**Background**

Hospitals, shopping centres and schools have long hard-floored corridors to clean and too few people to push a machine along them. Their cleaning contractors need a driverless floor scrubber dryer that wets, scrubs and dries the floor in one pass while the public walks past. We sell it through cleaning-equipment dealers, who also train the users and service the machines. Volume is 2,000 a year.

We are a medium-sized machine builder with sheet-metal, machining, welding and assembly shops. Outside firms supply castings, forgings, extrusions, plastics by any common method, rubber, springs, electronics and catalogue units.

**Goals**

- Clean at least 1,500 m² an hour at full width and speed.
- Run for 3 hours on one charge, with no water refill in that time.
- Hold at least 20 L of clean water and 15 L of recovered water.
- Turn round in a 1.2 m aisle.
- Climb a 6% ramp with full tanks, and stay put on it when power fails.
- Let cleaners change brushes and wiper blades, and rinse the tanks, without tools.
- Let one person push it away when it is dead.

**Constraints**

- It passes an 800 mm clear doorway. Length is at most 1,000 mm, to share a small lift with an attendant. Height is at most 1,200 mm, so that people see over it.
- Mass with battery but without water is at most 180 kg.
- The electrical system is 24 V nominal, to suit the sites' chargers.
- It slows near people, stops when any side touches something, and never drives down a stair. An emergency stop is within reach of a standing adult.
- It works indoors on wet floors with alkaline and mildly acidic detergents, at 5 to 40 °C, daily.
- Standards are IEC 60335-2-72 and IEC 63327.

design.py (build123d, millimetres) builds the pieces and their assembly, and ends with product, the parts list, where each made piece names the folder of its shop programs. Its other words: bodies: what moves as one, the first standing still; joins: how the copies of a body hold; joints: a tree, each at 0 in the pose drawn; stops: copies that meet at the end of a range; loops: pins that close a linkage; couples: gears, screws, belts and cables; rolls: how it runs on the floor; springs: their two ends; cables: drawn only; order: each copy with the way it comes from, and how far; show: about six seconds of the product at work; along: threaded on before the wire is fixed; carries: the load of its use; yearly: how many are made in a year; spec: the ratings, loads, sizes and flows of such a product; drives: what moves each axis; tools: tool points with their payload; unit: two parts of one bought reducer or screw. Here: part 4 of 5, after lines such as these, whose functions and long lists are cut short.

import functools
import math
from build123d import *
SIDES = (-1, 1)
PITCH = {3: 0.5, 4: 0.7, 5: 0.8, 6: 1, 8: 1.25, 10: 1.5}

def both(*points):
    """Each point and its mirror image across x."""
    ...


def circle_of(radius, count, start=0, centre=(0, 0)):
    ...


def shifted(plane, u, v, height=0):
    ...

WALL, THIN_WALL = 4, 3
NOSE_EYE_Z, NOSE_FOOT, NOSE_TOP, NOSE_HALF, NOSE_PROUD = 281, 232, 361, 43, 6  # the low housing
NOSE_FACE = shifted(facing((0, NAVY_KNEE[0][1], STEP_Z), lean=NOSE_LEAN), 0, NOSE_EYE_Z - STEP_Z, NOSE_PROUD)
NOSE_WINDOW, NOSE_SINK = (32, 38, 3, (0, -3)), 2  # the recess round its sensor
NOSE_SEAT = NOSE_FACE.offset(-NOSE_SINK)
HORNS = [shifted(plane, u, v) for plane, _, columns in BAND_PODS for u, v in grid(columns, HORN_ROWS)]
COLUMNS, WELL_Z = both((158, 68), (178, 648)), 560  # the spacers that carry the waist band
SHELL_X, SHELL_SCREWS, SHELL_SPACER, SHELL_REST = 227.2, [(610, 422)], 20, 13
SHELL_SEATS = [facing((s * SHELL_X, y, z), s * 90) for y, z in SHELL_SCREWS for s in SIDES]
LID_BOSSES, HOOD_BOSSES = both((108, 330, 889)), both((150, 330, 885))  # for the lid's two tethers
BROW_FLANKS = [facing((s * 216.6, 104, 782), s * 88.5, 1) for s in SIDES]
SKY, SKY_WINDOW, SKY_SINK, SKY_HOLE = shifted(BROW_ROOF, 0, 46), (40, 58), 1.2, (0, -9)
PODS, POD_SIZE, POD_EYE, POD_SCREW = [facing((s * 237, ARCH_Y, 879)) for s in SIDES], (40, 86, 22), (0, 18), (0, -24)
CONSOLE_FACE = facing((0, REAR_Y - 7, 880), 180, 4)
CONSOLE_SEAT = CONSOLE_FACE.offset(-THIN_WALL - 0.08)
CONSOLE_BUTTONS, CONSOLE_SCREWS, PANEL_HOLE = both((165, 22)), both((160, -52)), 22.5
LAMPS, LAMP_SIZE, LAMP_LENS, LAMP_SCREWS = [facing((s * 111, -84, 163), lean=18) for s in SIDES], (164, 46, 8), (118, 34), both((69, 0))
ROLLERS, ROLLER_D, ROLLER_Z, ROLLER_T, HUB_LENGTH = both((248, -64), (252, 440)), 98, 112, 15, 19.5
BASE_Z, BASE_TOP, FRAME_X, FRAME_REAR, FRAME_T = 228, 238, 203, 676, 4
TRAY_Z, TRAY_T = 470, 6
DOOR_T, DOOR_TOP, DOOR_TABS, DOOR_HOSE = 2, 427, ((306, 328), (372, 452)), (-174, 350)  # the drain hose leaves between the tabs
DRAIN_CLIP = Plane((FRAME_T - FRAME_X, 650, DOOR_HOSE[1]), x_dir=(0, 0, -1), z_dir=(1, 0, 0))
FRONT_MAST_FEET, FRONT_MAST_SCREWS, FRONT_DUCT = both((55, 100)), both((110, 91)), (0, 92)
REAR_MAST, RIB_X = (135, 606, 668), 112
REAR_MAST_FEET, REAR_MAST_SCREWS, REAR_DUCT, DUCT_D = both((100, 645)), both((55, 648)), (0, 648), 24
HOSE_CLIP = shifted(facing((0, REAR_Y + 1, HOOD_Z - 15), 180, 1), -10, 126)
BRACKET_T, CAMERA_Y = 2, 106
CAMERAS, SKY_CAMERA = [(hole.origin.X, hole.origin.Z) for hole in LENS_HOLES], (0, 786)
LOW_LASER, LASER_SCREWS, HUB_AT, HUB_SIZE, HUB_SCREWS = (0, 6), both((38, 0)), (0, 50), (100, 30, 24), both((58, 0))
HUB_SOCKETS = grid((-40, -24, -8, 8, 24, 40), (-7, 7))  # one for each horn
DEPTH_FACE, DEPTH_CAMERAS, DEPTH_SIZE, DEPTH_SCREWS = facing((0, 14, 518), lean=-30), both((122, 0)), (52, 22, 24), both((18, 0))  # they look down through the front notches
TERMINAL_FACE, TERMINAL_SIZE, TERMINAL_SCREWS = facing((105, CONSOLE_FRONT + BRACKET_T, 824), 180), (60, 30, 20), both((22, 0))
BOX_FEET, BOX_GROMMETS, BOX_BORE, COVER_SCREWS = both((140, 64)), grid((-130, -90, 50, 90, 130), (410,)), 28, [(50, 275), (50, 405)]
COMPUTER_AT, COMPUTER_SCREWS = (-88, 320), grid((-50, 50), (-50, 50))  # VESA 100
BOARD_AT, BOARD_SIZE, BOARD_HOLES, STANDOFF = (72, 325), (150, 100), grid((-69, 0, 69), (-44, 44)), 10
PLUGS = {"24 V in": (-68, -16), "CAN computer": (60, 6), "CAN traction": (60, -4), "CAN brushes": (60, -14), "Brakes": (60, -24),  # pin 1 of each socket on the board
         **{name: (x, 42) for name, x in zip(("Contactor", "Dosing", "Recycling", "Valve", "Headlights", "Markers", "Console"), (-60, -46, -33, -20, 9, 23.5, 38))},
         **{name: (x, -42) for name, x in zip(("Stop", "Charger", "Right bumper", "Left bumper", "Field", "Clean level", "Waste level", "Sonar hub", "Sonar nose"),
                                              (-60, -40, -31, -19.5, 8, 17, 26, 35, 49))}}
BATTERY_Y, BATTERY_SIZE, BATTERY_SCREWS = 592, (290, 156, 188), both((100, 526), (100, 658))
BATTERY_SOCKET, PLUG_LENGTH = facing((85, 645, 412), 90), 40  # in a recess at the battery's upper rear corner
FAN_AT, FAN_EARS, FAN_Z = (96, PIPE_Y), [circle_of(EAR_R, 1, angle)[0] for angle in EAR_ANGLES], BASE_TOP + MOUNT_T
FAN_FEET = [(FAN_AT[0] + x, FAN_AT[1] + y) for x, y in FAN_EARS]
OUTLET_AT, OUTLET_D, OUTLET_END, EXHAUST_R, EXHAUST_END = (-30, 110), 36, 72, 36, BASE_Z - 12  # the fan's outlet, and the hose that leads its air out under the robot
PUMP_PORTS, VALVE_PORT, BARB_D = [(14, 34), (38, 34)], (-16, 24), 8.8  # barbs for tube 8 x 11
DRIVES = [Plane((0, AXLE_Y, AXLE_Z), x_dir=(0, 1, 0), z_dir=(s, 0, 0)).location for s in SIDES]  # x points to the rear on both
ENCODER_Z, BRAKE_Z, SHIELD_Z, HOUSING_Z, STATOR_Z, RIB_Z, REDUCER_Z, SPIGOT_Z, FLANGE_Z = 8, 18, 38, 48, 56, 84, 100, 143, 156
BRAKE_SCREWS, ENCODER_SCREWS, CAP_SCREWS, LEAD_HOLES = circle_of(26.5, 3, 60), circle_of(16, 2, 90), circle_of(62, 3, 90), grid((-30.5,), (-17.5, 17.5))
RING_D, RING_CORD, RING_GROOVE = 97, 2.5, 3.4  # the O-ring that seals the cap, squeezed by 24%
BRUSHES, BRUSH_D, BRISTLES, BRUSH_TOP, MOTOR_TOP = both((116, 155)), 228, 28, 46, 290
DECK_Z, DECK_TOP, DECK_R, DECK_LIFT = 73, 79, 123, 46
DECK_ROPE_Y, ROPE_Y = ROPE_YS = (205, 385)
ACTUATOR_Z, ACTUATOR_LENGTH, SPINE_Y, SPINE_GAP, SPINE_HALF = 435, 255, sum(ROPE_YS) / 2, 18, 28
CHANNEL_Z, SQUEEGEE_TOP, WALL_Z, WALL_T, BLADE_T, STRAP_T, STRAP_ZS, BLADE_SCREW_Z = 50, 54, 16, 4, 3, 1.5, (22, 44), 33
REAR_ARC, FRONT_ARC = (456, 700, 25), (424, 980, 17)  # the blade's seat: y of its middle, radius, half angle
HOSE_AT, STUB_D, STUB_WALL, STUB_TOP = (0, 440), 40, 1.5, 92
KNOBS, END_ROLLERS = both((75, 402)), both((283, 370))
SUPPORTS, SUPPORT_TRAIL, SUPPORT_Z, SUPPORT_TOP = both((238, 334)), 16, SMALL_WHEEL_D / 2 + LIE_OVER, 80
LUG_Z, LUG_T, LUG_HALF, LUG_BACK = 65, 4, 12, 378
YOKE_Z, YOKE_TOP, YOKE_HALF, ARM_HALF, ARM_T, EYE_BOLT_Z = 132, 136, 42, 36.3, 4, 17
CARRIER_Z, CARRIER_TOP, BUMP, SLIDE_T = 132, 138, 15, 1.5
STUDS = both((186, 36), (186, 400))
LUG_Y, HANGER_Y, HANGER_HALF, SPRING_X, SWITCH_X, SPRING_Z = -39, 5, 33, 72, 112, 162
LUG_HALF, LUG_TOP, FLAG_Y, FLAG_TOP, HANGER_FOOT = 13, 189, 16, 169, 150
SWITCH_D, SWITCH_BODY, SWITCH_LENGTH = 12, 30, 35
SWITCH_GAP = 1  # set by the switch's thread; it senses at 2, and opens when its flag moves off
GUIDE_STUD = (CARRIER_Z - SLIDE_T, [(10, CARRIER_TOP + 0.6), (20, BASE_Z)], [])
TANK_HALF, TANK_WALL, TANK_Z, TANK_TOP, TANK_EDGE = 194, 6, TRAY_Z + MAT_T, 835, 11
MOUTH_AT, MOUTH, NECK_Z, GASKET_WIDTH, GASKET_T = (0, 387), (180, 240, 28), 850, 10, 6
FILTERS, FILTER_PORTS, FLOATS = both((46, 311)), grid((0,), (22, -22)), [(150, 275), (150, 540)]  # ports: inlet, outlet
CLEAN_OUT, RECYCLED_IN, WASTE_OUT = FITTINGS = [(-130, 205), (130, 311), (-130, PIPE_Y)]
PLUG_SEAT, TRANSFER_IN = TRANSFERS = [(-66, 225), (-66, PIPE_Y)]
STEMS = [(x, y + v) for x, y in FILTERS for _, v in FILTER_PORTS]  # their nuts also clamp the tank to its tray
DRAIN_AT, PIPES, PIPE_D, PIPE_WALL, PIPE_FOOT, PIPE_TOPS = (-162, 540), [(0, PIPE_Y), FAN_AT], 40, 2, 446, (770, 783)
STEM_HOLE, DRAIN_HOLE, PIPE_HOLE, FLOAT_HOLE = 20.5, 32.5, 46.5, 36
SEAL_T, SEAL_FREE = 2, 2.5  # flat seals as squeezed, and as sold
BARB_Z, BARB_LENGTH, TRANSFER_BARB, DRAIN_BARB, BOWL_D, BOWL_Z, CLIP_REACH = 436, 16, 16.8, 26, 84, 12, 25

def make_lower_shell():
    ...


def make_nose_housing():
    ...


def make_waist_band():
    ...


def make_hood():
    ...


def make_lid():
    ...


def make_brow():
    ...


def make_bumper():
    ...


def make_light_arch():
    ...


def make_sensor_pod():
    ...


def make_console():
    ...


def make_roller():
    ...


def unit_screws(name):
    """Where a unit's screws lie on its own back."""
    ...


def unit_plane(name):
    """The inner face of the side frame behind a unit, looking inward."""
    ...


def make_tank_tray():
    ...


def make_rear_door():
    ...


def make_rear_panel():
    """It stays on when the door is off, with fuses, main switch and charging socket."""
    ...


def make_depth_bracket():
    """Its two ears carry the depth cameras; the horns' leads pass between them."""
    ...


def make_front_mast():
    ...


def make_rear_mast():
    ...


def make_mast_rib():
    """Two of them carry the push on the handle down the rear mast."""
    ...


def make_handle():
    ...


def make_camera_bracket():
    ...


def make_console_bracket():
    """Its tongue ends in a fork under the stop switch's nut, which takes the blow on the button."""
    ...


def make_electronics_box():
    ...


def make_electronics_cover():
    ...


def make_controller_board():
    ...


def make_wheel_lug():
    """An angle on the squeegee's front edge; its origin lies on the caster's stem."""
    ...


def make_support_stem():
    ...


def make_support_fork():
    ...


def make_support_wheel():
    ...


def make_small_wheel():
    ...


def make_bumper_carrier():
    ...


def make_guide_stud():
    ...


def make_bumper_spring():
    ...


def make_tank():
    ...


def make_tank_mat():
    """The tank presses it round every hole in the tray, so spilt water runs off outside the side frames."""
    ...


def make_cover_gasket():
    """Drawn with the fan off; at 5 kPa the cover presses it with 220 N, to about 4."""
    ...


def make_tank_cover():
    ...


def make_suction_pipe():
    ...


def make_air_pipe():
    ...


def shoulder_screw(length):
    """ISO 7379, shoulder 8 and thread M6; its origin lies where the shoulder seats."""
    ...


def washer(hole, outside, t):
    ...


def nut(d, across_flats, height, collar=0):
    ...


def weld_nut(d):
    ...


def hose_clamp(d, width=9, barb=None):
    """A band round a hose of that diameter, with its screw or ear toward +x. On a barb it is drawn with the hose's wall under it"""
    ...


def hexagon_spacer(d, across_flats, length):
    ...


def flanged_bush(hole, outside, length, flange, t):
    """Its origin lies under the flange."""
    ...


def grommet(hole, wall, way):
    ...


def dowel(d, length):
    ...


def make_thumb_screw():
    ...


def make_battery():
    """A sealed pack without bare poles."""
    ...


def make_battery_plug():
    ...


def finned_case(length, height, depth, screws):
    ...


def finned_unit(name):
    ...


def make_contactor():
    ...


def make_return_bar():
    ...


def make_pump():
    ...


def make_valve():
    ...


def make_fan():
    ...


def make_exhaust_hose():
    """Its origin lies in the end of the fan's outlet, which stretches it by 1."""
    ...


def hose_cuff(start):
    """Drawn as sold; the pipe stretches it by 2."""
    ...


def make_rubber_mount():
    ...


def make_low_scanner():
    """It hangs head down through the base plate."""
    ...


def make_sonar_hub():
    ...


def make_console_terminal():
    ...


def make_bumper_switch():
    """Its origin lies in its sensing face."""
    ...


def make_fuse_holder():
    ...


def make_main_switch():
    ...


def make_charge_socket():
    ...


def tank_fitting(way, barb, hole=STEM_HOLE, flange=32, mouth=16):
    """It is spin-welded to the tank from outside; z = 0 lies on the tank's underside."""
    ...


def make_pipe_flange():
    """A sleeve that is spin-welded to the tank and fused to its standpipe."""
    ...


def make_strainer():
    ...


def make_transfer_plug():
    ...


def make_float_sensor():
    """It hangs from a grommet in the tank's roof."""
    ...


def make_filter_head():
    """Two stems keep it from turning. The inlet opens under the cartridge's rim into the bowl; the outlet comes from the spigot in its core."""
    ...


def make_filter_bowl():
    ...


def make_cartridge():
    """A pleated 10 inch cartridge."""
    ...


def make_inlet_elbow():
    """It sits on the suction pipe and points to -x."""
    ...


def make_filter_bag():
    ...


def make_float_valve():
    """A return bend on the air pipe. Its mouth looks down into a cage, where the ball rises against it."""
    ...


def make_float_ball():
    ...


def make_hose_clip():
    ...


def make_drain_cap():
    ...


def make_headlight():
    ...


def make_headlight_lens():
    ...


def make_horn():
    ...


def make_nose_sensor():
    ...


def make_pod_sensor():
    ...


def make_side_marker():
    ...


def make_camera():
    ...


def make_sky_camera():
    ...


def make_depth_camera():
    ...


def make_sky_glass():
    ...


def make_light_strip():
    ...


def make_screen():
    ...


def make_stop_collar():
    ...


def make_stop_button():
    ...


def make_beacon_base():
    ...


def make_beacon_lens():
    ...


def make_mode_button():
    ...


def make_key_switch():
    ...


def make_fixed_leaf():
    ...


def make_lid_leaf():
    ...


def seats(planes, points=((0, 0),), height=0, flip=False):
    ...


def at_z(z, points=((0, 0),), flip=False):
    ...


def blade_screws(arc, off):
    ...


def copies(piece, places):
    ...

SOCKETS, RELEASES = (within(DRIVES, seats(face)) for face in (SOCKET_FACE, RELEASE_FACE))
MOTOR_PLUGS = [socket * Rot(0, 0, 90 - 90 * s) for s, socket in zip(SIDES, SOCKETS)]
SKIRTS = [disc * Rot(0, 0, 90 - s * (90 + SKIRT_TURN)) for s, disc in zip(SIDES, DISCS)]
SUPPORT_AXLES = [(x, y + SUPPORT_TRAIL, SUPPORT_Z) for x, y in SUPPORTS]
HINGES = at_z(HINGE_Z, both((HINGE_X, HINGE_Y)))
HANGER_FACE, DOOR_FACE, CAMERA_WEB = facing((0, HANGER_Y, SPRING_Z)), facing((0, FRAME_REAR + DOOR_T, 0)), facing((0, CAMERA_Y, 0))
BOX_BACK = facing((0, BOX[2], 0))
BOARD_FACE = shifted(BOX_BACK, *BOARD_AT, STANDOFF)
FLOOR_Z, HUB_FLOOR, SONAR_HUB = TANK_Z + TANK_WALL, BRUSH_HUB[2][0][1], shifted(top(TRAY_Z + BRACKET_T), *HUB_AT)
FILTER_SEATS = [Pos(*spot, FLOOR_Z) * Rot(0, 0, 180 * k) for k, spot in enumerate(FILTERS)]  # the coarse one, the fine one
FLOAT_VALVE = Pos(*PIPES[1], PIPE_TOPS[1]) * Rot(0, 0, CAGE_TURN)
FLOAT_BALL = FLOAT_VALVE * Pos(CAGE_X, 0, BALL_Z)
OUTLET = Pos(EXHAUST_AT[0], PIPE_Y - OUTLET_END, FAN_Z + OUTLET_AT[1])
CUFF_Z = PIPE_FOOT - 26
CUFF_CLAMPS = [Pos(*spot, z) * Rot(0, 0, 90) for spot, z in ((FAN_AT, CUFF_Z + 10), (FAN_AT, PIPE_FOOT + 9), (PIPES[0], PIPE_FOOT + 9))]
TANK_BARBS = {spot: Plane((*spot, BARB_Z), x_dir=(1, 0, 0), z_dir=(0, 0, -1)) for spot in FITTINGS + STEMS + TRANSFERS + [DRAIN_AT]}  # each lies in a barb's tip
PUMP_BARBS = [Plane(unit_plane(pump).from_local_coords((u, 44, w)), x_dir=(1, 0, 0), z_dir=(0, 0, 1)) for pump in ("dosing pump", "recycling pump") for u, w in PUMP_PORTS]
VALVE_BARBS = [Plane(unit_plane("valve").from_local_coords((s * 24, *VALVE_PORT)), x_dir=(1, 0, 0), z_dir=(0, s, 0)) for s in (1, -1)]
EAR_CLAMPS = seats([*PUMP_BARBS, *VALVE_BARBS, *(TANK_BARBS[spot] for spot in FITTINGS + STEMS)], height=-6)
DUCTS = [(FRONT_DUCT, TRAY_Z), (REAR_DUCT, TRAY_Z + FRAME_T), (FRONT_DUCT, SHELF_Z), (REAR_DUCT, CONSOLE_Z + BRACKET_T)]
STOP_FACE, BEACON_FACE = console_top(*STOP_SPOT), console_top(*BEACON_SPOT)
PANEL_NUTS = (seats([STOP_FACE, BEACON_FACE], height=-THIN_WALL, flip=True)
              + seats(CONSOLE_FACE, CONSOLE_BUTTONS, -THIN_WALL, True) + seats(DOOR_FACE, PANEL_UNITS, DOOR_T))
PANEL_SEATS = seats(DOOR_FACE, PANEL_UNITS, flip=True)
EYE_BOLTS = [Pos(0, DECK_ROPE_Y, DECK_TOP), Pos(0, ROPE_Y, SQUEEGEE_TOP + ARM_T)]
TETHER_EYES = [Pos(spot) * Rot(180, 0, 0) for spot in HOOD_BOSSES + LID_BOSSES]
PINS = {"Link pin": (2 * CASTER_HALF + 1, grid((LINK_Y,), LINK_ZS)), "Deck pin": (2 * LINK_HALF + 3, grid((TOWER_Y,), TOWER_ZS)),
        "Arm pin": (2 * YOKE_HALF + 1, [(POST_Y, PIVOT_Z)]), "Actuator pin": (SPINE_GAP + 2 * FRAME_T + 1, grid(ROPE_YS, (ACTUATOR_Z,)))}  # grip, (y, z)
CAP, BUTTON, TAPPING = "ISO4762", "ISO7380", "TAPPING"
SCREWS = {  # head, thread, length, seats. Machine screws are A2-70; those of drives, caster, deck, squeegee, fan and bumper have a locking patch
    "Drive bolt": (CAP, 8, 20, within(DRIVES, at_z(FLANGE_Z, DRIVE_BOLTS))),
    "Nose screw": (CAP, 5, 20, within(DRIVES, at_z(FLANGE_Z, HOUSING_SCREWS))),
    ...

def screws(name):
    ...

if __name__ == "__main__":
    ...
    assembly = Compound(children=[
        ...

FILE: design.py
        *copies(make_thumb_screw(), blade_screws(REAR_ARC, BLADE_T + STRAP_T) + blade_screws(FRONT_ARC, -BLADE_T - STRAP_T)),  # Thumb screw
        *copies(make_wheel_lug(), at_z(0, SUPPORTS)),  # Wheel lug
        *copies(make_support_stem(), at_z(0, SUPPORTS)),  # Support stem
        *copies(make_support_fork(), at_z(0, SUPPORTS)),  # Support fork
        *copies(make_support_wheel(), [Pos(axle) * Rot(0, 90, 0) for axle in SUPPORT_AXLES]),  # Support wheel
        *copies(nut(8, 13, 4), at_z(LUG_Z + LUG_T, SUPPORTS)),  # Support nut
        *copies(make_small_wheel(), at_z(SQUEEGEE_TOP, END_ROLLERS)),  # Small wheel

        *copies(shoulder_screw(20), at_z(SQUEEGEE_TOP, END_ROLLERS) + at_z(CARRIER_Z, ROLLERS, True)),  # Roller screw

        *copies(make_guide_stud(), at_z(0, STUDS)),  # Guide stud
        *screws("Stud screw"),  # Stud screw
        Location() * make_bumper_carrier(),  # Bumper carrier-1
        *copies(washer(10.2, 24, SLIDE_T), at_z(CARRIER_Z, STUDS, True)),  # Slide washer
        *copies(washer(6.4, 18, 1.6), at_z(GUIDE_STUD[0], STUDS, True)),  # Wide washer
        *screws("Carrier screw"),  # Carrier screw
        *copies(make_bumper_spring(), seats(HANGER_FACE, both((SPRING_X, 0)))),  # Bumper spring
        *copies(dowel(8, 30), seats(HANGER_FACE, both((SPRING_X, 0)), -4)),  # Spring guide
        *copies(make_bumper_switch(), seats(HANGER_FACE, both((SWITCH_X, 0)), HANGER_Y - FLAG_Y + SWITCH_GAP)),  # Bumper switch
        *copies(nut(SWITCH_D, 17, 4), seats(HANGER_FACE, both((SWITCH_X, 0)))),  # Switch nut
        Location() * make_bumper(),  # Bumper-1
        *screws("Bumper screw"),  # Bumper screw
        *copies(make_roller(), at_z(ROLLER_Z, ROLLERS)),  # Roller
        *copies(make_headlight(), seats(LAMPS)),  # Headlight
        *copies(make_headlight_lens(), seats(LAMPS)),  # Headlight lens
        *screws("Headlight screw"),  # Headlight screw
        *copies(nut(4, 7, 3.2, 1.8), seats(LAMPS, LAMP_SCREWS, -WALL, True)),  # Headlight nut

        Pos(0, BATTERY_Y, BASE_TOP) * make_battery(),  # Battery-1
        BATTERY_SOCKET.location * make_battery_plug(),  # Battery plug-1
        *screws("Battery screw"),  # Battery screw
        unit_plane("traction driver").location * finned_unit("traction driver"),  # Traction driver-1
        unit_plane("brush driver").location * finned_unit("brush driver"),  # Brush driver-1
        unit_plane("converter").location * finned_unit("converter"),  # Converter-1
        unit_plane("contactor").location * make_contactor(),  # Contactor-1
        unit_plane("charge relay").location * make_contactor(),  # Charge relay-1
        unit_plane("return bar").location * make_return_bar(),  # Return bar-1
        *copies(make_pump(), seats([unit_plane("dosing pump"), unit_plane("recycling pump")])),  # Pump
        unit_plane("valve").location * make_valve(),  # Water valve-1
        *screws("Unit screw"),  # Unit screw
        *copies(make_rubber_mount(), at_z(BASE_TOP, FAN_FEET)),  # Fan mount
        Pos(*FAN_AT, FAN_Z) * make_fan(),  # Suction fan-1
        *screws("Fan screw"),  # Fan screw
        Pos(*FAN_AT) * hose_cuff(CUFF_Z),  # Fan cuff-1
        *copies(hose_clamp(PIPE_D + 7.4), CUFF_CLAMPS),  # Cuff clamp
        OUTLET * make_exhaust_hose(),  # Exhaust hose-1
        OUTLET * Pos(0, 9) * Rot(90, 0, 90) * hose_clamp(OUTLET_D + 4.6),  # Exhaust clamp-1
        *copies(hose_clamp(BARB_D + 2.2, 6, BARB_D), EAR_CLAMPS),  # Ear clamp
        Location() * make_electronics_box(),  # Electronics box-1
        Location() * make_electronics_cover(),  # Electronics cover-1
        *copies(grommet(BOX_BORE, BRACKET_T, BOX_BORE - 4), seats(BOX_BACK, BOX_GROMMETS)),  # Box grommet
        shifted(BOX_BACK, *COMPUTER_AT, BRACKET_T).location * finned_case(130, 130, 40, COMPUTER_SCREWS),  # Computer-1
        *copies(washer(3, 4.2, STANDOFF), seats(BOARD_FACE, BOARD_HOLES, -STANDOFF)),  # Board standoff
        BOARD_FACE.location * make_controller_board(),  # Controller board-1
        *copies(weld_nut(5), at_z(BASE_TOP + BRACKET_T, BOX_FEET) + seats(CONSOLE_SEAT, CONSOLE_SCREWS, -BRACKET_T, True)),  # Weld nut
        *screws("Box screw"),  # Box screw
        *screws("Cover screw"),  # Cover screw
        *screws("Computer screw"),  # Computer screw
        *screws("Board screw"),  # Board screw
        Pos(*LOW_LASER, BASE_TOP) * make_low_scanner(),  # Low scanner-1
        *screws("Scanner screw"),  # Scanner screw
        Location() * make_rear_door(),  # Rear door-1
        *screws("Door screw"),  # Door screw
        Location() * make_rear_panel(),  # Rear panel-1
        *screws("Panel screw"),  # Panel screw
        PANEL_SEATS[0] * make_fuse_holder(),  # Control fuse-1
        PANEL_SEATS[1] * make_fuse_holder(),  # Fuse holder-1
        PANEL_SEATS[2] * make_main_switch(),  # Main switch-1
        PANEL_SEATS[3] * Rot(0, 0, 180) * make_charge_socket(),  # Charge socket-1

        Location() * make_tank_tray(),  # Tank tray-1
        *screws("Tray screw"),  # Tray screw
        Location() * make_depth_bracket(),  # Depth bracket-1
        *copies(make_depth_camera(), seats(DEPTH_FACE, DEPTH_CAMERAS)),  # Depth camera
        *screws("Depth screw"),  # Depth screw
        SONAR_HUB.location * make_sonar_hub(),  # Sonar hub-1
        *screws("Hub screw"),  # Hub screw
        Location() * make_tank_mat(),  # Tank mat-1
        Location() * make_tank(),  # Tank-1
        *copies(washer(20, 28, SEAL_FREE), at_z(FLOOR_Z, STEMS)),  # Stem seal
        *copies(nut(20, 30, 10), at_z(TRAY_Z - TRAY_T, STEMS, True)),  # Stem nut
        *copies(tank_fitting(6, BARB_D), at_z(TANK_Z, FITTINGS)),  # Tank fitting
        *copies(tank_fitting(12, TRANSFER_BARB), at_z(TANK_Z, TRANSFERS)),  # Transfer fitting
        *copies(hose_clamp(TRANSFER_BARB + 4.2, barb=TRANSFER_BARB), seats([TANK_BARBS[spot] for spot in TRANSFERS], height=-7)),  # Transfer clamp
        *copies(make_strainer(), at_z(FLOOR_Z, [CLEAN_OUT, WASTE_OUT])),  # Strainer
        Pos(*PLUG_SEAT, FLOOR_Z) * make_transfer_plug(),  # Transfer plug-1
        *copies(make_filter_head(), FILTER_SEATS),  # Filter head
        *copies(make_filter_bowl(), FILTER_SEATS),  # Filter bowl
        FILTER_SEATS[0] * make_cartridge(),  # Coarse cartridge-1
        FILTER_SEATS[1] * make_cartridge(),  # Fine cartridge-1
        *copies(grommet(FLOAT_HOLE + 0.6, TANK_WALL, 29.2), at_z(TANK_TOP - TANK_WALL, FLOATS)),  # Float grommet
        *copies(make_float_sensor(), at_z(TANK_TOP + 2, FLOATS)),  # Float sensor
        Pos(*DRAIN_AT, TANK_Z) * tank_fitting(21, DRAIN_BARB, DRAIN_HOLE, 42, 26),  # Drain fitting-1
        TANK_BARBS[DRAIN_AT].location * Pos(0, 0, -7) * Rot(0, 0, -90) * hose_clamp(DRAIN_BARB + 6, barb=DRAIN_BARB),  # Drain clamp-1
        *copies(make_pipe_flange(), at_z(TANK_Z, PIPES)),  # Pipe flange
        Pos(*PIPES[0]) * make_suction_pipe(),  # Suction pipe-1
        Pos(*PIPES[1]) * make_air_pipe(),  # Air pipe-1
        Pos(*PIPES[0], PIPE_TOPS[0]) * make_inlet_elbow(),  # Inlet elbow-1
        Pos(*PIPES[0], PIPE_TOPS[0]) * make_filter_bag(),  # Filter bag-1
        FLOAT_VALVE * make_float_valve(),  # Float valve-1
        FLOAT_BALL * make_float_ball(),  # Float ball-1
        Location() * make_cover_gasket(),  # Cover gasket-1
        Location() * make_tank_cover(),  # Tank cover-1

        Location() * make_lower_shell(),  # Lower shell-1
        *copies(hexagon_spacer(4, 7, SHELL_SPACER), seats(SHELL_SEATS, height=FRAME_X - SHELL_X)),  # Shell spacer
        *copies(washer(10, 16, SHELL_REST), at_z(TRAY_Z, COLUMNS[:2])),  # Shell rest
        *screws("Shell screw"),  # Shell screw
        Location() * make_nose_housing(),  # Nose housing-1
        NOSE_FACE.offset(-NOSE_PROUD).location * washer(19, 26, NOSE_PROUD - NOSE_SINK - 2.5),  # Sensor spacer-1
        NOSE_SEAT.location * make_nose_sensor(),  # Nose sensor-1
        NOSE_FACE.location * Pos(0, 0, -NOSE_PROUD - WALL - 4.07) * nut(18, 24, 4),  # Nose sensor nut-1
        *copies(hexagon_spacer(5, 8, WELL_Z - TRAY_Z), at_z(TRAY_Z, COLUMNS)),  # Band spacer
        Location() * make_waist_band(),  # Waist band-1
        *copies(make_horn(), seats(HORNS)),  # Ultrasonic horn
        *copies(washer(24, 30, 4), seats(HORNS, height=-WALL, flip=True)),  # Horn nut
        *screws("Band screw"),  # Band screw
        Location() * make_front_mast(),  # Front mast-1
        Location() * make_rear_mast(),  # Rear mast-1
        *copies(make_mast_rib(), at_z(0, both((RIB_X, 0)))),  # Mast rib
        *copies(flanged_bush(20, DUCT_D + 0.5, 11, 30, 2), [Pos(*spot, z) for spot, z in DUCTS]),  # Duct grommet
        *screws("Mast screw"),  # Mast screw
        Location() * make_hood(),  # Hood-1
        *screws("Hood screw"),  # Hood screw
        Location() * make_lid(),  # Lid-1
        *copies(make_fixed_leaf(), HINGES),  # Fixed leaf
        *copies(make_lid_leaf(), HINGES),  # Lid leaf
        *screws("Hinge screw"),  # Hinge screw
        *copies(washer(4.3, 10, 1), TETHER_EYES),  # Tether eye
        *screws("Tether screw"),  # Tether screw
        *copies(make_hose_clip(), seats([HOSE_CLIP, DRAIN_CLIP])),  # Hose clip
        *screws("Clip screw"),  # Clip screw
        HOSE_CLIP.location * Pos(0, 0, CLIP_REACH) * Rot(-90, 0, 0) * make_drain_cap(),  # Drain cap-1
        Location() * make_handle(),  # Handle-1
        *screws("Handle screw"),  # Handle screw
        Location() * make_camera_bracket(),  # Camera bracket-1
        *copies(make_camera(), seats(CAMERA_WEB, CAMERAS)),  # Front camera
        shifted(CAMERA_WEB, *SKY_CAMERA).location * make_sky_camera(),  # Sky camera-1
        *screws("Camera screw"),  # Camera screw
        Location() * make_brow(),  # Brow-1
        SKY.location * make_sky_glass(),  # Sky glass-1
        *copies(make_side_marker(), seats(BROW_FLANKS)),  # Side marker
        *screws("Brow screw"),  # Brow screw
        Location() * make_console_bracket(),  # Console bracket-1
        TERMINAL_FACE.location * make_console_terminal(),  # Console terminal-1
        *screws("Terminal screw"),  # Terminal screw
        Location() * make_light_arch(),  # Light arch-1
        Location() * make_light_strip(),  # Light strip-1
        *screws("Arch screw"),  # Arch screw
        *copies(make_sensor_pod(), seats(PODS)),  # Sensor pod
        *copies(make_pod_sensor(), seats(PODS, [POD_EYE], POD_SIZE[2])),  # Pod sensor
        *screws("Pod screw"),  # Pod screw
        Location() * make_console(),  # Console-1
        *screws("Console screw"),  # Console screw
        CONSOLE_FACE.offset(-THIN_WALL).location * make_screen(),  # Screen-1
        *screws("Screen screw"),  # Screen screw
        STOP_FACE.location * make_stop_collar(),  # Stop switch-1
        STOP_FACE.location * make_stop_button(),  # Stop button-1
        BEACON_FACE.location * make_beacon_base(),  # Beacon base-1
        BEACON_FACE.location * make_beacon_lens(),  # Beacon lens-1
        shifted(CONSOLE_FACE, *CONSOLE_BUTTONS[0]).location * make_mode_button(),  # Mode button-1
        shifted(CONSOLE_FACE, *CONSOLE_BUTTONS[1]).location * make_key_switch(),  # Key switch-1
        *copies(nut(22, 27, 4), PANEL_NUTS),  # Panel nut
    ])


# ======== Harness and hoses

def numbers(vector):
    return [round(v, 4) for v in vector]


def cable(d, finish, *stops):
    """Stops are (x, y, z) on the frame, or (x, y, z, body)."""
    spots = [Vector(tuple(stop)[:3]) for stop in stops]
    runs = [(b - a).normalized() for a, b in zip(spots, spots[1:])]
    ways = [(a + b).normalized() for a, b in zip(runs[:1] + runs, runs + runs[-1:])]
    return {"d": d, "finish": finish, "through": [[(*stop, "frame")[3], numbers(spot), numbers(way)] for stop, spot, way in zip(stops, spots, ways)]}


def sided(s, *stops):
    return [(s * x, *rest) for x, *rest in stops]


def off_board(plug):
    """A lead rises from its plug and turns upward in front of the board's parts."""
    u, v = PLUGS[plug]
    return [BOARD_FACE.from_local_coords(spot) for spot in ((u + 2, v, 8), (u + 2, v + 2, 19), (u + 2, v + 14, 26))]


def out_of_box(k, source):
    """From a plug on the board, or from an x on the computer's top, out through the k-th grommet."""
    gx, gz = BOX_GROMMETS[k]
    start = off_board(source) if source in PLUGS else [Vector(source, 62, COMPUTER_AT[1] + 65)]
    return [*start, ((start[0].X + gx) / 2, 60, 400), (gx, 80, gz - 1), (gx, 100, gz)]


def to_deck(plug):
    return out_of_box(3, plug) + sided(-1, *UP_FRONT)


def to_console(plug):
    return out_of_box(3, plug) + [(60, 110, 426), (0, 114, 432), (-70, 124, 430)] + UP_REAR_MAST


def to_pumps(plug):
    return out_of_box(2, plug) + [(30, 112, 422), (-20, 114, 428), (-90, 130, 424)]


def to_bumper(s, plug, *end):
    start = out_of_box(4, plug) if s > 0 else out_of_box(2, plug) + [(30, 112, 422), (-20, 112, 428), (-110, 116, 418)]
    return cable(3, LEAD, *start, *sided(s, *ROUND_BOX, (142, 20, 262), (138, 20, 240), (138, 20, 220), *end))


def behind(plane, depth, at=(0, 0)):
    """The last stretch of a lead into the back of a unit."""
    return [plane.from_local_coords((*at, -depth - 10)), plane.from_local_coords((*at, -depth))]


def onto(barb):
    """The last stretch of a tube, over its barb and under its clamp."""
    return [barb.from_local_coords((0, 0, height)) for height in (9, 0, -12)]


def hose(d, finish, start, *stops):
    return cable(d, finish, *onto(start)[::-1], *stops)


def traction_leads(s, drive):
    """Inside the cap: three phases of 1.5 mm2, then the leads of Hall sensors, brake and encoder. Outside: one hybrid cable."""
    (x, phases), (_, hall) = LEAD_HOLES
    inside = [(2.6, ORANGE, [(x + u, phases + v, STATOR_Z - 4), (x + u, phases + v, 34), (x + u + 1, phases + v + 1, 20), (-28, -8, 12 + v), (-35, -3, 13 + v)]) for u, v in circle_of(1.6, 3)]
    inside += [(3, LEAD, [(x, hall, STATOR_Z - 4), (x, hall, 34), (x + 1, hall - 1, 20), (-28, 8, 13), (-35, 3, 13)]),
               (3, LEAD, [(-22, 14, BRAKE_Z), (-26, 11, 13), (-35, 4, 15)]), (3, LEAD, [(-19, 0, 12), (-35, 0, 11)])]
    z = 298 - s * 10
    outside = [*sided(s, (17, 539, 147), (17, 537, 165), (17, 518, 190), (17, 500, 214), (17, 498, 240)), (12 + s * 12, 494, z - 14), (40, 466, z), (42, 428, z),
               (64, 396, z), (110, 384, z), (134, 352, z), (161, 335, z)]
    return [*(cable(d, finish, *((drive * Pos(spot)).position for spot in spots)) for d, finish, spots in inside), cable(11, ORANGE, *outside)]


def horn_lead(plane, socket):
    (x, y, z), s = SONAR_HUB.from_local_coords((*socket, HUB_SIZE[2] + 6)), math.copysign(1, plane.origin.X)
    start, height = [(x, y, z), (x, y, z + 10)], plane.origin.Z
    if plane.origin.Y > 200:
        return cable(2.5, LEAD, *start, *sided(s, (62, 56, 526), (124, 68, height), (150, 96, height), (196, 132, height), (199, 180, height), (199, 308, height)), behind(plane, 18)[1])
    return cable(2.5, LEAD, *start, *sided(s, *([(60, 46, 530), (140, 44, 534)] if plane.origin.Y > 0 else [(18, 28, 526)])), *behind(plane, 18))


def off_terminal(u):
    return [TERMINAL_FACE.from_local_coords((u, TERMINAL_SIZE[1] / 2 + rise, 10)) for rise in (0, 10)]


RED, ORANGE, LEAD, SIGNAL, TUBE, HOSE, ROPE = "red rubber", "orange rubber", "black rubber", "grey rubber", "#dfe8ee plastic", "#3c3f42 rubber", "stainless steel"
TUBE_D = 11
UP_FRONT = [(-70, 116, 424), (-24, 106, 444), (*FRONT_DUCT, 466), (*FRONT_DUCT, 490)]
UP_FRONT_MAST = [(*FRONT_DUCT, 600), (*FRONT_DUCT, 704), (*FRONT_DUCT, 726)]
UNDER_TRAY = [(-90, 160, 430), (-90, 300, 446), (-98, 460, 446), (-50, 540, 444), (-4, 612, 438), (*REAR_DUCT, 464), (*REAR_DUCT, 490)]
UP_REAR_MAST = [*UNDER_TRAY, (*REAR_DUCT, 780), (*REAR_DUCT, 802)]
ROUND_BOX = [(146, 116, 404), (180, 100, 380), (184, 60, 330), (168, 26, 290)]
PAST_DRIVERS = [(140, 150, 400), (150, 215, 372), (150, 360, 352), (178, 430, 330)]
(COARSE_OUT, COARSE_IN), (FINE_OUT, FINE_IN) = [[TANK_BARBS[x, y + v * turn] for _, v in FILTER_PORTS[::-1]] for (x, y), turn in zip(FILTERS, (1, -1))]

# Rails. Battery: 25.6 V, 80 Ah, by its plug to a 60 A fuse and the main switch, 10 mm2; all returns meet on the return bar.
#   The charging socket joins behind the fuse through the charge relay, whose coil the charger's pilot pin feeds: without a charger the socket is dead.
#   Drive rail, 24 V, 37 A rated and 84 A for seconds, behind the contactor: the traction driver (two motors of 20 A peak, each on a hybrid cable
#     of 3 x 1.5 mm2 and 9 x 0.25 mm2 with its Hall sensors, encoder and brake) and the brush driver (two brush motors of 14 A peak, the 12 A fan, two actuators of 2 A).
#   Control rail, 24 V, 8 A, through a 15 A fuse, ahead of the contactor: the converter, the drivers' logic and the board with its lamps.
#   12 V, 10 A, from the converter: the computer, and through it screen and scanner. 5 V: the five cameras from the computer; from the board the sonar hub,
#     which fires the twelve horns in turn, and the three addressed sensors of nose and pods, all on RS-485. The board reads the floats at 3.3 V.
#   Stopping has two channels, and the board reads both and the drive rail, so it finds a welded contact before the next start.
#     A: key switch, the stop button's first contact and the charging socket's interlock feed the contactor's coil and a relay on the board.
#     B: the stop button's second contact and that relay feed both brakes, both drivers' enable inputs, pumps and valve. So the brakes fall in without any software.
#     From B, both bumper switches and the scanner's field output feed the traction driver's forward enable: after a bump the robot can only back off.
#   The mode button frees the brakes for pushing while B is closed; without power the two release knobs do. CAN links the computer, the board and both drivers.
CABLES = [
    cable(8, RED, (125, 636, 412), (140, 635, 413), (162, 618, 424), (154, 594, 440), (118, 584, 450), (86, 598, 451), (79, 628, 449)),  # battery plug to fuse
    cable(8, RED, (73, 628, 442), (75, 608, 438), (93, 595, 436), (110, 612, 438), (111, 644, 443)),  # fuse to main switch
    cable(8, RED, (117, 644, 448), (119, 610, 453), (140, 570, 453), (163, 545, 440)),  # main switch to contactor
    cable(7, RED, (181, 545, 440), (182, 490, 440), (182, 420, 428), (182, 365, 424)),  # contactor to brush driver
    cable(7, RED, (181, 545, 440), (172, 500, 436), (161, 460, 412), (162, 420, 366), (178, 392, 334), (184, 365, 326)),  # contactor to traction driver
    cable(8, LEAD, (125, 654, 412), (142, 653, 412), (172, 630, 404), (174, 590, 384), (168, 548, 367), (172, 505, 372), (180, 472, 385)),  # battery plug to return bar
    cable(7, LEAD, (178, 428, 392), (177, 400, 398), (174, 365, 404)),  # return of the brush driver
    cable(7, LEAD, (178, 428, 378), (176, 406, 358), (174, 390, 322), (174, 365, 306)),  # return of the traction driver
    cable(4, RED, (114, 644, 452), (110, 616, 457), (76, 602, 458), (46, 610, 453), (42, 628, 449)),  # control rail to its fuse
    cable(4, RED, (38, 628, 443), (42, 600, 438), (90, 560, 434), (140, 518, 433), (158, 504, 410), (158, 504, 366), (169, 510, 345)),  # and on to the converter
    cable(3, RED, (169, 506, 350), (162, 488, 352), (172, 420, 342), (172, 365, 334)),  # and to the traction driver's logic
    cable(4, LEAD, (171, 465, 378), (161, 476, 368), (159, 500, 342), (169, 516, 332)),  # return of the converter
    cable(7, RED, (155, 648, 443), (159, 626, 440), (178, 604, 420), (183, 612, 386), (181, 622, 363)),  # charging socket to charge relay
    cable(7, RED, (163, 622, 363), (161, 616, 386), (156, 602, 418), (136, 596, 434), (104, 598, 434), (84, 610, 438), (80, 628, 442)),  # and on to the fuse
    cable(7, LEAD, (149, 648, 449), (151, 620, 453), (170, 590, 452), (191, 545, 451), (191, 500, 436), (184, 478, 412), (181, 466, 397)),  # return of the charging socket
    cable(3, SIGNAL, (157, 648, 449), (164, 636, 444), (182, 642, 410), (178, 648, 360), (174, 635, 344)),  # pilot pin and return to the charge relay's coil
    cable(3, SIGNAL, *out_of_box(4, "Charger"), *PAST_DRIVERS[:3], (154, 420, 410), (148, 500, 446), (144, 600, 444), (148, 648, 442)),  # interlock
    cable(6, LEAD, *out_of_box(4, "24 V in"), *PAST_DRIVERS, (184, 497, 322)),  # 24 V and return to the board
    cable(6, LEAD, *out_of_box(1, -50), (-60, 110, 426), (0, 112, 432), (90, 120, 424), *PAST_DRIVERS, (184, 497, 338)),  # 12 V and return to the computer
    cable(4, SIGNAL, *off_board("CAN computer"), (90, 52, 392), (4, 52, 404), (-30, 58, 402), (-44, 62, 385)),  # board to computer
    cable(4, SIGNAL, *out_of_box(4, "Contactor"), *PAST_DRIVERS, (176, 490, 368), (172, 532, 396)),  # contactor coil; precharge and sensing of the drive rail
    cable(4, SIGNAL, *out_of_box(4, "CAN brushes"), (160, 160, 420), (180, 215, 430)),  # CAN and enable to brush driver
    cable(4, SIGNAL, *out_of_box(4, "CAN traction"), (166, 150, 390), (182, 190, 336), (182, 215, 326)),  # CAN to traction driver
    cable(5, LEAD, *out_of_box(4, "Brakes"), (166, 146, 380), (182, 186, 320), (182, 215, 308)),  # brake supply, enable and forward enable
    *(lead for s, drive in zip(SIDES, DRIVES) for lead in traction_leads(s, drive)),
    cable(7, ORANGE, (116, 155, MOTOR_TOP, "deck"), (116, 155, 320, "deck"), (128, 166, 376), (160, 196, 386), (176, 215, 380)),  # brush motors
    cable(7, ORANGE, (-116, 155, MOTOR_TOP, "deck"), (-116, 155, 320, "deck"), (-84, 190, 372), (-30, 240, 344), (60, 244, 350), (130, 234, 380), (161, 232, 384)),
    cable(6, ORANGE, (122, 434, 320), (146, 406, 332), (166, 386, 362), (176, 365, 376)),  # fan
    cable(4, LEAD, (20, 175, 396), (50, 182, 398), (100, 250, 410), (161, 262, 412)),  # actuators
    cable(4, LEAD, (20, 350, 396), (70, 350, 402), (161, 344, 412)),
    cable(4, LEAD, *to_pumps("Dosing"), (-146, 186, 370), (-164, 206, 312), (-165, 228, 300)),  # dosing pump
    cable(4, LEAD, *to_pumps("Recycling"), (-112, 240, 380), (-124, 340, 350), (-150, 356, 346), (-165, 363, 340)),  # recycling pump
    cable(3, LEAD, *to_pumps("Valve"), (-156, 180, 420), (-172, 247, 416)),  # valve
    cable(3, SIGNAL, *to_deck("Clean level"), (20, 96, 514), (150, 108, 520), (194, 138, 545), (196, 146, 600), (198, 150, 720), (199, 200, 778), (199, 262, 820),
          (191, 280, 840), (170, 280, 850), (*FLOATS[0], TANK_TOP + 6)),  # floats
    cable(3, SIGNAL, *out_of_box(3, "Waste level"), (60, 110, 426), (0, 114, 432), (-70, 124, 430), *UNDER_TRAY, (20, 658, 512), (100, 670, 516), (136, 664, 520), (160, 622, 526), (192, 604, 545), (196, 594, 600),
          (199, 580, 730), (198, 560, 826), (172, 546, 850), (*FLOATS[1], TANK_TOP + 6)),
    *(to_bumper(s, "Headlights", (138, 0, 194), (130, -28, 198), (120, -48, 184, "bumper"), *((*spot, "bumper") for spot in behind(LAMPS[1], 12))) for s in SIDES),
    *(to_bumper(s, plug, (144, 8, 186), (154, -30, 166), (140, -48, SPRING_Z), (120, -44, SPRING_Z), (SWITCH_X, -28, SPRING_Z), (SWITCH_X, FLAG_Y - SWITCH_GAP - SWITCH_LENGTH, SPRING_Z))
      for s, plug in zip(SIDES, ("Right bumper", "Left bumper"))),
    cable(4, SIGNAL, *out_of_box(0, -130), *sided(-1, *ROUND_BOX), (-100, 8, 258), (-28, 6, 254)),  # scanner
    cable(3, SIGNAL, *out_of_box(4, "Field"), *ROUND_BOX, (100, 8, 258), (28, 6, 254)),  # and its field output
    cable(3, SIGNAL, *out_of_box(4, "Sonar nose"), *ROUND_BOX, (100, 14, 284), (16, 12, 282), *behind(NOSE_SEAT, 32)),
    cable(4, SIGNAL, *to_deck("Sonar hub"), (0, 84, 502), (0, 72, 496), (0, 65, 490)),
    *(horn_lead(plane, socket) for plane, socket in zip(sorted(HORNS, key=lambda horn: horn.origin.X), HUB_SOCKETS)),
    *(cable(4, SIGNAL, *out_of_box(1, -70), *UP_FRONT, *sided(s, (14, 84, 520), (56, 44, 536), (72, 10, 516), (96, 4, 512))) for s in SIDES),  # depth cameras
    *(cable(4, SIGNAL, *out_of_box(1, -90), *UP_FRONT, *UP_FRONT_MAST, *end) for end in  # cameras
      ([(-24, 94, 760), (-61, 96, 776)], [(24, 94, 760), (61, 96, 776)], [(0, 94, 771)])),
    *(cable(2.5, LEAD, *to_deck("Markers"), *UP_FRONT_MAST, *sided(s, (24, 92, 744), (140, 96, 750)), *behind(flank, 12)) for s, flank in zip(SIDES, BROW_FLANKS)),  # side markers
    cable(6, SIGNAL, *out_of_box(0, -110), (-110, 124, 420), *UP_REAR_MAST, (0, 646, 830), (0, 664, 856)),  # screen
    cable(6, LEAD, *to_console("Stop"), (0, 642, 860), *behind(STOP_FACE, 40)),  # both contacts of the stop button
    cable(7, LEAD, *to_console("Console"), (10, 644, 822), (40, 637, 828), (75, 635, 824)),  # to the console's terminal, and from there to lamps, buttons and pods
    cable(3, LEAD, *off_terminal(-16), (144, 642, 900), *behind(BEACON_FACE, 22)),
    cable(2.5, LEAD, *off_terminal(0), (98, 632, 896), (96, 616, 936), (90, 607, 957)),
    cable(4, LEAD, *off_terminal(-8), (134, 634, 886), *behind(CONSOLE_FACE, 28, CONSOLE_BUTTONS[0])),
    cable(3, LEAD, *off_terminal(16), (60, 636, 866), (-130, 636, 884), *behind(CONSOLE_FACE, 28, CONSOLE_BUTTONS[1])),
    *(cable(3, LEAD, *off_terminal(-24 * s), *across, *sided(s, (200, 640, 880), (234, 626, 896)), *behind(pod, 16 - POD_SIZE[2], POD_EYE))
      for s, pod, across in zip(SIDES, PODS, ([(54, 634, 860)], []))),
    *(cable(3, ROPE, (0, y, ACTUATOR_Z - ACTUATOR_LENGTH - 4, f"{body} rod"), (0, y, eye.position.Z + EYE_BOLT_Z + 8, body))  # lifting ropes, with a crimped eye at each end
      for y, eye, body in zip(ROPE_YS, EYE_BOLTS, ("deck", "squeegee"))),
    *(cable(2, ROPE, (x, y + 4, z - 0.5), *sided(s, (150, 400, 868), (134, 490, 866), (119, 400, 872)), (u, v + 4, w - 0.5, "lid"))  # tethers, taut when the lid is at its stop
      for s, (x, y, z), (u, v, w) in zip(SIDES, HOOD_BOSSES, LID_BOSSES)),
    cable(44, HOSE, (*HOSE_AT, STUB_TOP + 17, "squeegee"), (*HOSE_AT, BASE_Z - 30), (*HOSE_AT, BASE_TOP + 10), (*PIPES[0], CUFF_Z - 20), (*PIPES[0], CUFF_Z)),  # suction hose, of the stretching kind
    hose(32, HOSE, TANK_BARBS[DRAIN_AT], (-166, 552, 382), (-174, 590, 353), *((DOOR_HOSE[0], y, DOOR_HOSE[1]) for y in (626, 650, 674)), (-156, 718, 348), (-112, 730, 346), (-50, 724, 362),
         (0, 716, 420), (10, 714, 540), HOSE_CLIP.from_local_coords((0, -35, CLIP_REACH))),  # drain hose, in one length that can be lowered to a floor drain
    hose(TUBE_D, TUBE, TANK_BARBS[CLEAN_OUT], (-132, 236, 402), (-150, 288, 388), *onto(PUMP_BARBS[0])),  # clean side to dosing pump
    hose(TUBE_D, TUBE, PUMP_BARBS[1], (-171, 314, 377), *onto(VALVE_BARBS[0])),  # dosing pump to valve
    *(hose(TUBE_D, TUBE, VALVE_BARBS[1], (-166, 196, 384), (-116, 140, 380), (-68, 114, 340), *across, *sided(s, (64, 112, 226), (82, 98, 172), (116, 89, 120, "deck"), (116, 89, DECK_TOP + 20, "deck")))
      for s, across in ((-1, []), (1, [(-40, 112, 280), (30, 112, 270)]))),  # valve to the open nozzles, by a Y-piece
    hose(TUBE_D, TUBE, TANK_BARBS[WASTE_OUT], (-147, 461, 405), *onto(PUMP_BARBS[3])),  # waste side to recycling pump
    hose(TUBE_D, TUBE, PUMP_BARBS[2], (-152, 422, 406), (-110, 380, 408), (-62, 344, 408), *onto(COARSE_IN)),  # to the coarse filter
    hose(TUBE_D, TUBE, COARSE_OUT, *sided(-1, *(half := [(45, 274, 406), (30, 250, 402)])), (0, 244, 402), *half[::-1], *onto(FINE_IN)),  # to the fine filter
    hose(TUBE_D, TUBE, FINE_OUT, (60, 329, 402), (88, 322, 392), (116, 315, 402), *onto(TANK_BARBS[RECYCLED_IN])),  # back to the clean side
    hose(21, TUBE, TANK_BARBS[PLUG_SEAT], (-66, 258, 378), (-66, 342, 364), (-66, 427, 378), *onto(TANK_BARBS[TRANSFER_IN]))]  # transfer

# ======== The product

UP, DOWN, AHEAD, BEHIND = [0, 0, 1], [0, 0, -1], [0, -1, 0], [0, 1, 0]
X_AXIS, TO_RIGHT = [1, 0, 0], [-1, 0, 0]
HANDS = ("right", "left")
TEAL, NAVY, DARK, BLACK, GREY = "#0f8494 plastic", "#27336b plastic", "#33383a plastic", "#1b1d1f plastic", "#c4c7c9 plastic"
STEEL, STAINLESS, ALUMINIUM = "mild steel S235", "stainless steel 304", "aluminium 6061-T6"


def some(name, *which):
    return [f"{name}-{k}" for k in which]


def batch(name, size, k=0):
    """The k-th run of so many copies."""
    return some(name, *range(k * size + 1, (k + 1) * size + 1))


def nth(k, *names):
    return [f"{name}-{k}" for name in names]


def made(material, finish, *names):
    return {name: {"folder": name.lower().replace(" ", "_"), "material": material, "finish": finish} for name in names}


def bought(name, finish, material, grams=None, threads=None, **more):
    return {"bought": name, "finish": finish, "material": material, **({"grams": grams} if grams else {}), **({"threads": threads} if threads else {}), **more}


def thread(d, start, end, points=((0, 0),), pitch=None, male=False):
    return [{"male": male, "d": d, "pitch": pitch or PITCH[d], "from": numbers((u, v, start)), "to": numbers((u, v, end))} for u, v in points]


def stud(d, start, end, pitch=None):
    return thread(d, start, end, pitch=pitch, male=True)


def unit(name, place, finish, material, grams):
    return bought(name, finish, material, grams, thread(4, 0, 9, unit_screws(place)))


def joined(how, piece, *others):
    return [[other, piece, how] for other in others]


def put(names, way=UP, travel=60):
    return {"put": [names] if isinstance(names, str) else names, "from": numbers(way), "travel": travel}


def put_along(names, *path):
    return {"put": [names] if isinstance(names, str) else names, "path": [numbers(move) for move in path]}


def group(name, *steps):
    return {"group": name, "steps": [{"put": steps[0]["put"]}, *steps[1:]]}


def fit(name, places, which=None, travel=30):
    """Steps that bring copies in along their own axes; parallel ones go together."""
    ways = {}
    for k in which or range(1, len(places) + 1):
        ways.setdefault(tuple(numbers(Plane(places[k - 1]).z_dir)), []).append(f"{name}-{k}")
    return [put(names, way, travel) for way, names in ways.items()]

def tighten(name, k=0, of=1):
    """Drives the screws of one name, or the k-th of so many equal lots."""
    _, _, length, places = SCREWS[name]
    size = len(places) // of
    return fit(name, places, range(k * size + 1, (k + 1) * size + 1), length + 6)


def pin(name, k, clip):
    out = PINS[name][0] + 5
    return [put_along(f"{name}-{k}", (out, 0, 0), (0, 24, 0), (260, 0, 0)) if name == "Link pin" else put(f"{name}-{k}", X_AXIS, out), put(f"Pin clip-{clip}", AHEAD, 20)]


def through_mouth(names, spot, lift):
    """Into the tank through its mouth, across, and down onto its place."""
    clear = (0, FILTERS[0][1]) if spot[1] < MOUTH_AT[1] else (math.copysign(54, spot[0]), 470)
    return put_along(names, (0, 0, lift), (clear[0] - spot[0], clear[1] - spot[1], 0), (0, 0, 420))


def bearing(name, k):
    return nth(k, f"{name} bearing inner ring", f"{name} bearing outer ring")


def drive_steps(k):
    s, n, hand = SIDES[k], k + 1, HANDS[k]
    out, inward = [s, 0, 0], [-s, 0, 0]
    return [group(f"{hand} axle", put(f"Axle-{n}"), put(bearing("Axle", 2 * n - 1), inward), put(bearing("Axle", 2 * n), out), put(f"Axle key-{n}", BEHIND, 15)),
            group(f"{hand} stator", put(f"Motor housing-{n}"), put(f"Stator-{n}", inward)),
            group(f"{hand} rotor", put(f"Rotor shaft-{n}"), put(f"Rotor-{n}", out, 80), put(bearing("Rotor", 2 * n - 1), inward), put(bearing("Rotor", 2 * n), out),
                  put(batch("Rotor key", 2, k), BEHIND, 15)),
            group(f"{hand} shield", put(f"End shield-{n}"), put(f"Cap ring-{n}", out, 20)),
            group(f"{hand} cap", put(f"Motor cap-{n}"), *fit("Motor socket", SOCKETS, [n], 20), put(f"Socket nut-{n}", -Plane(SOCKETS[k]).z_dir, 12)),
            group(f"{hand} drive", put(f"Axle nose-{n}"), put(f"@{hand} axle", inward, 90), put(f"Axle seal-{n}", out), put(f"Wheel key-{n}", BEHIND, 15),
                  put(nth(n, "Reducer case", "Sun gear", "Planet carrier"), inward), *tighten("Reducer screw", k, 2), put(f"@{hand} stator", inward), *tighten("Nose screw", k, 2),
                  put(f"@{hand} rotor", inward, 100), put(f"@{hand} shield", inward), *tighten("Shield screw", k, 2), put(nth(n, "Brake", "Brake hub"), inward), *tighten("Brake screw", k, 2),
                  put(nth(n, "Encoder", "Encoder disc"), inward), *tighten("Encoder screw", k, 2), put(f"@{hand} cap", inward, 70)),
            put(f"@{hand} drive", out, 220), *tighten("Drive bolt", k, 2), *tighten("Motor cap screw", k, 2),
            put(f"Motor grommet-{n}", BEHIND, 20), put(f"Release knob-{n}", BEHIND, 40), *fit("Motor plug", MOTOR_PLUGS, [n], 12),
            put(nth(n, "Wheel centre", "Tyre"), out, 80), put(f"End washer-{n}", out, 20), put(f"Large lock washer-{n}", out, 20),
            *tighten("Wheel screw", k, 2), put(f"Hub cap-{n}", out, 40), *tighten("Hub cap screw", k, 2)]


def clinched(name, nuts, *steps):
    """A sheet with its self-clinching nuts, which are pressed in from below."""
    return group(name.lower(), put(f"{name}-1"), put(some("Large clinch nut", *nuts), DOWN, 10), *steps)


def brush_steps(k):
    n, outward = k + 1, Plane(SKIRTS[k]).x_dir
    return [put(nth(n, "Brush motor", "Brush shaft")), *tighten("Brush motor screw", k, 2), put(f"Nozzle-{n}", UP, 20), put(f"@{HANDS[k]} hub", DOWN), put(f"Hub washer-{n}", DOWN, 30),
            put(f"Small lock washer-{n}", DOWN, 30), *tighten("Brush hub screw", k, 2), put(f"Splash skirt-{n}", DOWN, 90), put(f"Skirt strap-{n}", DOWN, 90), *tighten("Skirt screw", k, 2)]


def drive_joins(k):
    n = k + 1
    pairs = [(f"{name} bearing inner ring-{j}", f"{shaft}-{n}") for name, shaft in (("Axle", "Axle"), ("Rotor", "Rotor shaft")) for j in (2 * n - 1, 2 * n)]
    return [*([*pair, "press"] for pair in pairs), [f"Axle seal-{n}", f"Axle nose-{n}", "press"],
            [f"Stator-{n}", f"Motor housing-{n}", "glue"], [f"Rotor-{n}", f"Rotor shaft-{n}", "glue"], [f"Motor grommet-{n}", f"Motor cap-{n}", "press"], [f"Encoder disc-{n}", f"Rotor shaft-{n}", "glue"],
            # these three only slide onto keys, and their units keep them in place
            [f"Planet carrier-{n}", f"Axle-{n}", "glue"], *joined("glue", f"Rotor shaft-{n}", *nth(n, "Sun gear", "Brake hub")),
            *joined("glue", f"Brush hub-{n}", *batch("Drive pin", 3, k), *batch("Brush magnet", 3, k)),
            *joined("magnet", f"Brush keeper-{n}", *batch("Brush magnet", 3, k))]


def hinge(name, on, moves, at, axis, span=None, **more):
    return {"name": name, "type": "hinge", "on": on, "moves": moves, "at": numbers(at), "axis": axis, **({"range": span} if span else {}), **more}


def slide(name, on, moves, at, axis, span, **more):
    return {**hinge(name, on, moves, at, axis, span, **more), "type": "slide"}


ROPE_LIFT = 28
BARBED = [*some("Pump", 1, 1, 2, 2), *some("Water valve", 1, 1), *batch("Tank fitting", 3), *some("Filter head", 1, 1, 2, 2)]  # under each ear clamp
SMALL_NAMES = ("right end roller", "left end roller")
ROLLER_NAMES = ("right front roller", "left front roller", "right rear roller", "left rear roller")
DRIVE_UNIT, BRUSH_UNIT = "planetary reducer 30:1, 80 mm, 40 Nm", "geared DC motor 24 V 150 W, 10:1, 270 rpm, sealed"
ACTUATOR_UNIT, MOTOR_UNIT = "linear actuator 24 V 30 W, 500 N, 60 mm, self-locking, with adjustable limit switches", "frameless brushless motor 24 V 150 W, 80 mm, with Hall sensors"
BRAKE_UNIT, ENCODER_UNIT = "spring-applied brake 24 V 8 W, 1 Nm, with release screw thread", "magnetic encoder 5 V, 1024 lines"
WHEEL_UNIT, CASTER_UNIT, DISC_UNIT = "drive wheel 250 x 50, polyurethane on ductile iron, bore 20 with keyway", "swivel caster 75, 120 kg", "disc brush 228, nylon bristles"
HINGE_UNIT, LAMP_UNIT = "friction hinge 1.5 Nm with 80 degree stop", "LED headlight 24 V 5 W"
STOP_UNIT, BEACON_UNIT = "emergency stop switch 22 mm, 2 NC, 24 V 6 A", "blue LED beacon 24 V 2 W with guard"
SUPPORT_UNIT, FLOAT_UNIT = "swivel caster 48, stainless, with stem M8", "ball float shut-off with demister, push-fit with lip ring on a 40 pipe"
PANEL_THREAD = stud(22, 0, -14, 1.5)

product = {
    "name": "Driverless floor scrubber dryer",
    "yearly": 2000,
    "pieces": {
        **made(STEEL, "black paint", "Base plate", "Left frame", "Right frame", "Drive cheek", "Cheek tie", "Caster bracket", "Spring hanger", "Actuator collar", "Spine",
               "Tank tray", "Front mast", "Rear mast", "Mast rib", "Bumper carrier", "Handle", "Camera bracket", "Depth bracket", "Console bracket", "Electronics box", "Electronics cover"),
        **made(STEEL, "dark grey paint", "Rear door", "Rear panel"),
        **made(STAINLESS, "stainless steel", "Deck plate", "Deck tower", "Deck rim", "Skirt strap", "Deck link", "Swing post", "Yoke", "Yoke sleeve", "Stop plate", "Squeegee arm", "Squeegee top",
               "Hose stub", "Rear wall", "Front wall", "Rear strap", "Front strap", "Wheel lug", "Guide stud", "Bumper spring", "Squeegee spring"),
        **made(ALUMINIUM, "aluminium", "Motor housing", "End shield", "Axle nose", "Brush hub"),
        **made("steel C45", "nickel", "Axle"), **made("steel C45", "steel", "Rotor shaft"),
        **made("PP", TEAL, "Hood", "Lid"), **made("PP", NAVY, "Lower shell"), **made("PP", DARK, "Waist band", "Bumper"),
        **made("ABS", "#3b4143 plastic", "Brow", "Console"), **made("ABS", BLACK, "Nose housing", "Sensor pod", "Motor cap", "Tank cover"), **made("ABS", GREY, "Hub cap"),
        **made("PC", "#eeeeff plastic", "Light arch"), **made("TPU", GREY, "Roller", "Small wheel"), **made("HDPE", "#9aa0a4 plastic", "Tank", "Suction pipe", "Air pipe"),
        **made("rubber EPDM", "black rubber", "Tank mat"), **made("foam", "black rubber", "Cover gasket"), **made("FR4", "green", "Controller board"),
        **made("rubber NR", "black rubber", "Splash skirt"), **made("rubber NR", "#1d5a52 rubber", "Rear blade", "Front blade"),
        **{name: {"bought": f"{head} {'M' * (head != TAPPING)}{d}x{length}", "finish": "blackened steel" if name in ("Brow screw", "Shell screw") else "stainless steel"}
           for name, (head, d, length, _) in SCREWS.items()},
        **{name: bought(f"clevis pin 10 x {math.ceil(grip + 4)} with groove", "stainless steel", STAINLESS) for name, (grip, _) in PINS.items()},
        "Pin clip": {"bought": "DIN6799 8", "finish": "stainless steel"}, "Drive pin": {"bought": "ISO2338 6x20"}, "Spring guide": {"bought": "ISO2338 8x30"},
        "Brush magnet": {"bought": "MAGNET 12x3"}, "Board standoff": {"bought": "STANDOFF M3x10"},
        "Support nut": {"bought": "ISO4035 M8", "finish": "stainless steel"}, "Stem nut": {"bought": "ISO4035 M20x1.5"}, "Headlight nut": {"bought": "ISO10511 M4"}, "Lock nut": {"bought": "ISO7040 M6", "finish": "stainless steel"},
        "Large clinch nut": {"bought": "CLINCH M6"}, "Small clinch nut": {"bought": "CLINCH M4"},
        **{f"{name} bearing {part} ring": {"bought": f"BEARING {size}"} for name, size in (("Axle", 6005), ("Rotor", 6001)) for part in ("inner", "outer")},
        "Axle key": bought("parallel key DIN 6885 A 6 x 6 x 16", "steel", "steel C45"),
        "Wheel key": bought("parallel key DIN 6885 AB 6 x 6 x 25", "steel", "steel C45"),
        "Cap ring": {"bought": f"ORING {RING_D}x{RING_CORD}", "material": "rubber NBR"},
        "Rotor key": bought("parallel key DIN 6885 A 3 x 3 x 8", "steel", "steel C45"),
        "Axle seal": bought("shaft seal DIN 3760 25 x 40 x 7", "black rubber", "rubber NBR"),
        "End washer": bought("penny washer 8.4 x 35 x 2", "stainless steel", STAINLESS),
        "Wide washer": bought("washer DIN 9021 6.4 x 18 x 1.6", "stainless steel", STAINLESS),
        "Hub washer": bought("thick washer 6.4 x 22 x 3", "stainless steel", STAINLESS),
        "Large lock washer": bought("wedge-locking washer pair 8.7 x 13.5 x 2.5", "zinc steel", "alloy steel 42CrMo4"),
        "Small lock washer": bought("wedge-locking washer pair 6.5 x 10.8 x 1.8", "zinc steel", "alloy steel 42CrMo4"),
        "Slide washer": bought("polymer thrust washer 10.2 x 24 x 1.5", BLACK, "acetal (POM)"),
        "Sensor spacer": bought("nylon spacer 19 x 26 x 1.5", BLACK, "PA6"),
        "Shell rest": bought("nylon spacer 10 x 16 x 13", BLACK, "PA6"),
        "Spring spigot": bought("aluminium spacer 6.4 x 19 x 8", "aluminium", ALUMINIUM),
        "Tether eye": bought("crimped eye 4.3 x 10 x 1 of a wire tether", "stainless steel", STAINLESS),
        "Pivot bush": bought("flanged polymer bush 10 x 12 x 5", BLACK, "acetal (POM)"),
        "Yoke bush": bought("flanged polymer bush 25 x 28 x 21", BLACK, "acetal (POM)"),
        "Roller screw": bought("shoulder screw ISO 7379 8 x 20, M6", "stainless steel", STAINLESS, None, stud(6, 0, -11)),
        "Thumb screw": bought("knurled thumb screw DIN 464 M4 x 10", "stainless steel", STAINLESS, None, stud(4, 0, -10)),
        "Star knob": bought("star knob 40 with stud M8 x 16", BLACK, "PA6-GF30", 28, stud(8, 0, -16)),
        "Eye bolt": bought("eye bolt M6 x 13", "stainless steel", STAINLESS, None, stud(6, 0, -13)),
        "Band spacer": bought("hexagon spacer M5 x 90, male and female", "zinc steel", "free-cutting steel 11SMnPb30", None, stud(5, 0, -6) + thread(5, 90, 78)),
        "Shell spacer": bought("hexagon spacer M4 x 20, male and female", "stainless steel", "stainless steel 303", None, stud(4, 0, -6) + thread(4, 20, 8)),
        "Knob nut": bought("weld nut DIN 929 M8", "stainless steel", STAINLESS, None, thread(8, 0, 6.5)),
        "Panel nut": bought("panel nut M22 x 1.5", BLACK, "PA6", None, thread(22, 0, 4, pitch=1.5)),
        "Nose sensor nut": bought("sensor nut M18 x 1", "nickel", "brass C360", None, thread(18, 0, 4, pitch=1)),
        "Horn nut": bought("ring nut M24 x 1.5", BLACK, "PA6", None, thread(24, 0, 4, pitch=1.5)),
        "Weld nut": bought("weld nut DIN 929 M5", "steel", STEEL, None, thread(5, 0, 4)),
        "Switch nut": bought("sensor nut M12 x 1", "nickel", "brass C360", None, thread(SWITCH_D, 0, 4, pitch=1)),
        "Socket nut": bought("ring nut M16 x 1", "nickel", "brass C360", None, thread(16, 0, 3, pitch=1)),
        "Stem seal": bought("flat seal 20 x 28 x 2.5", "black rubber", "rubber EPDM"),
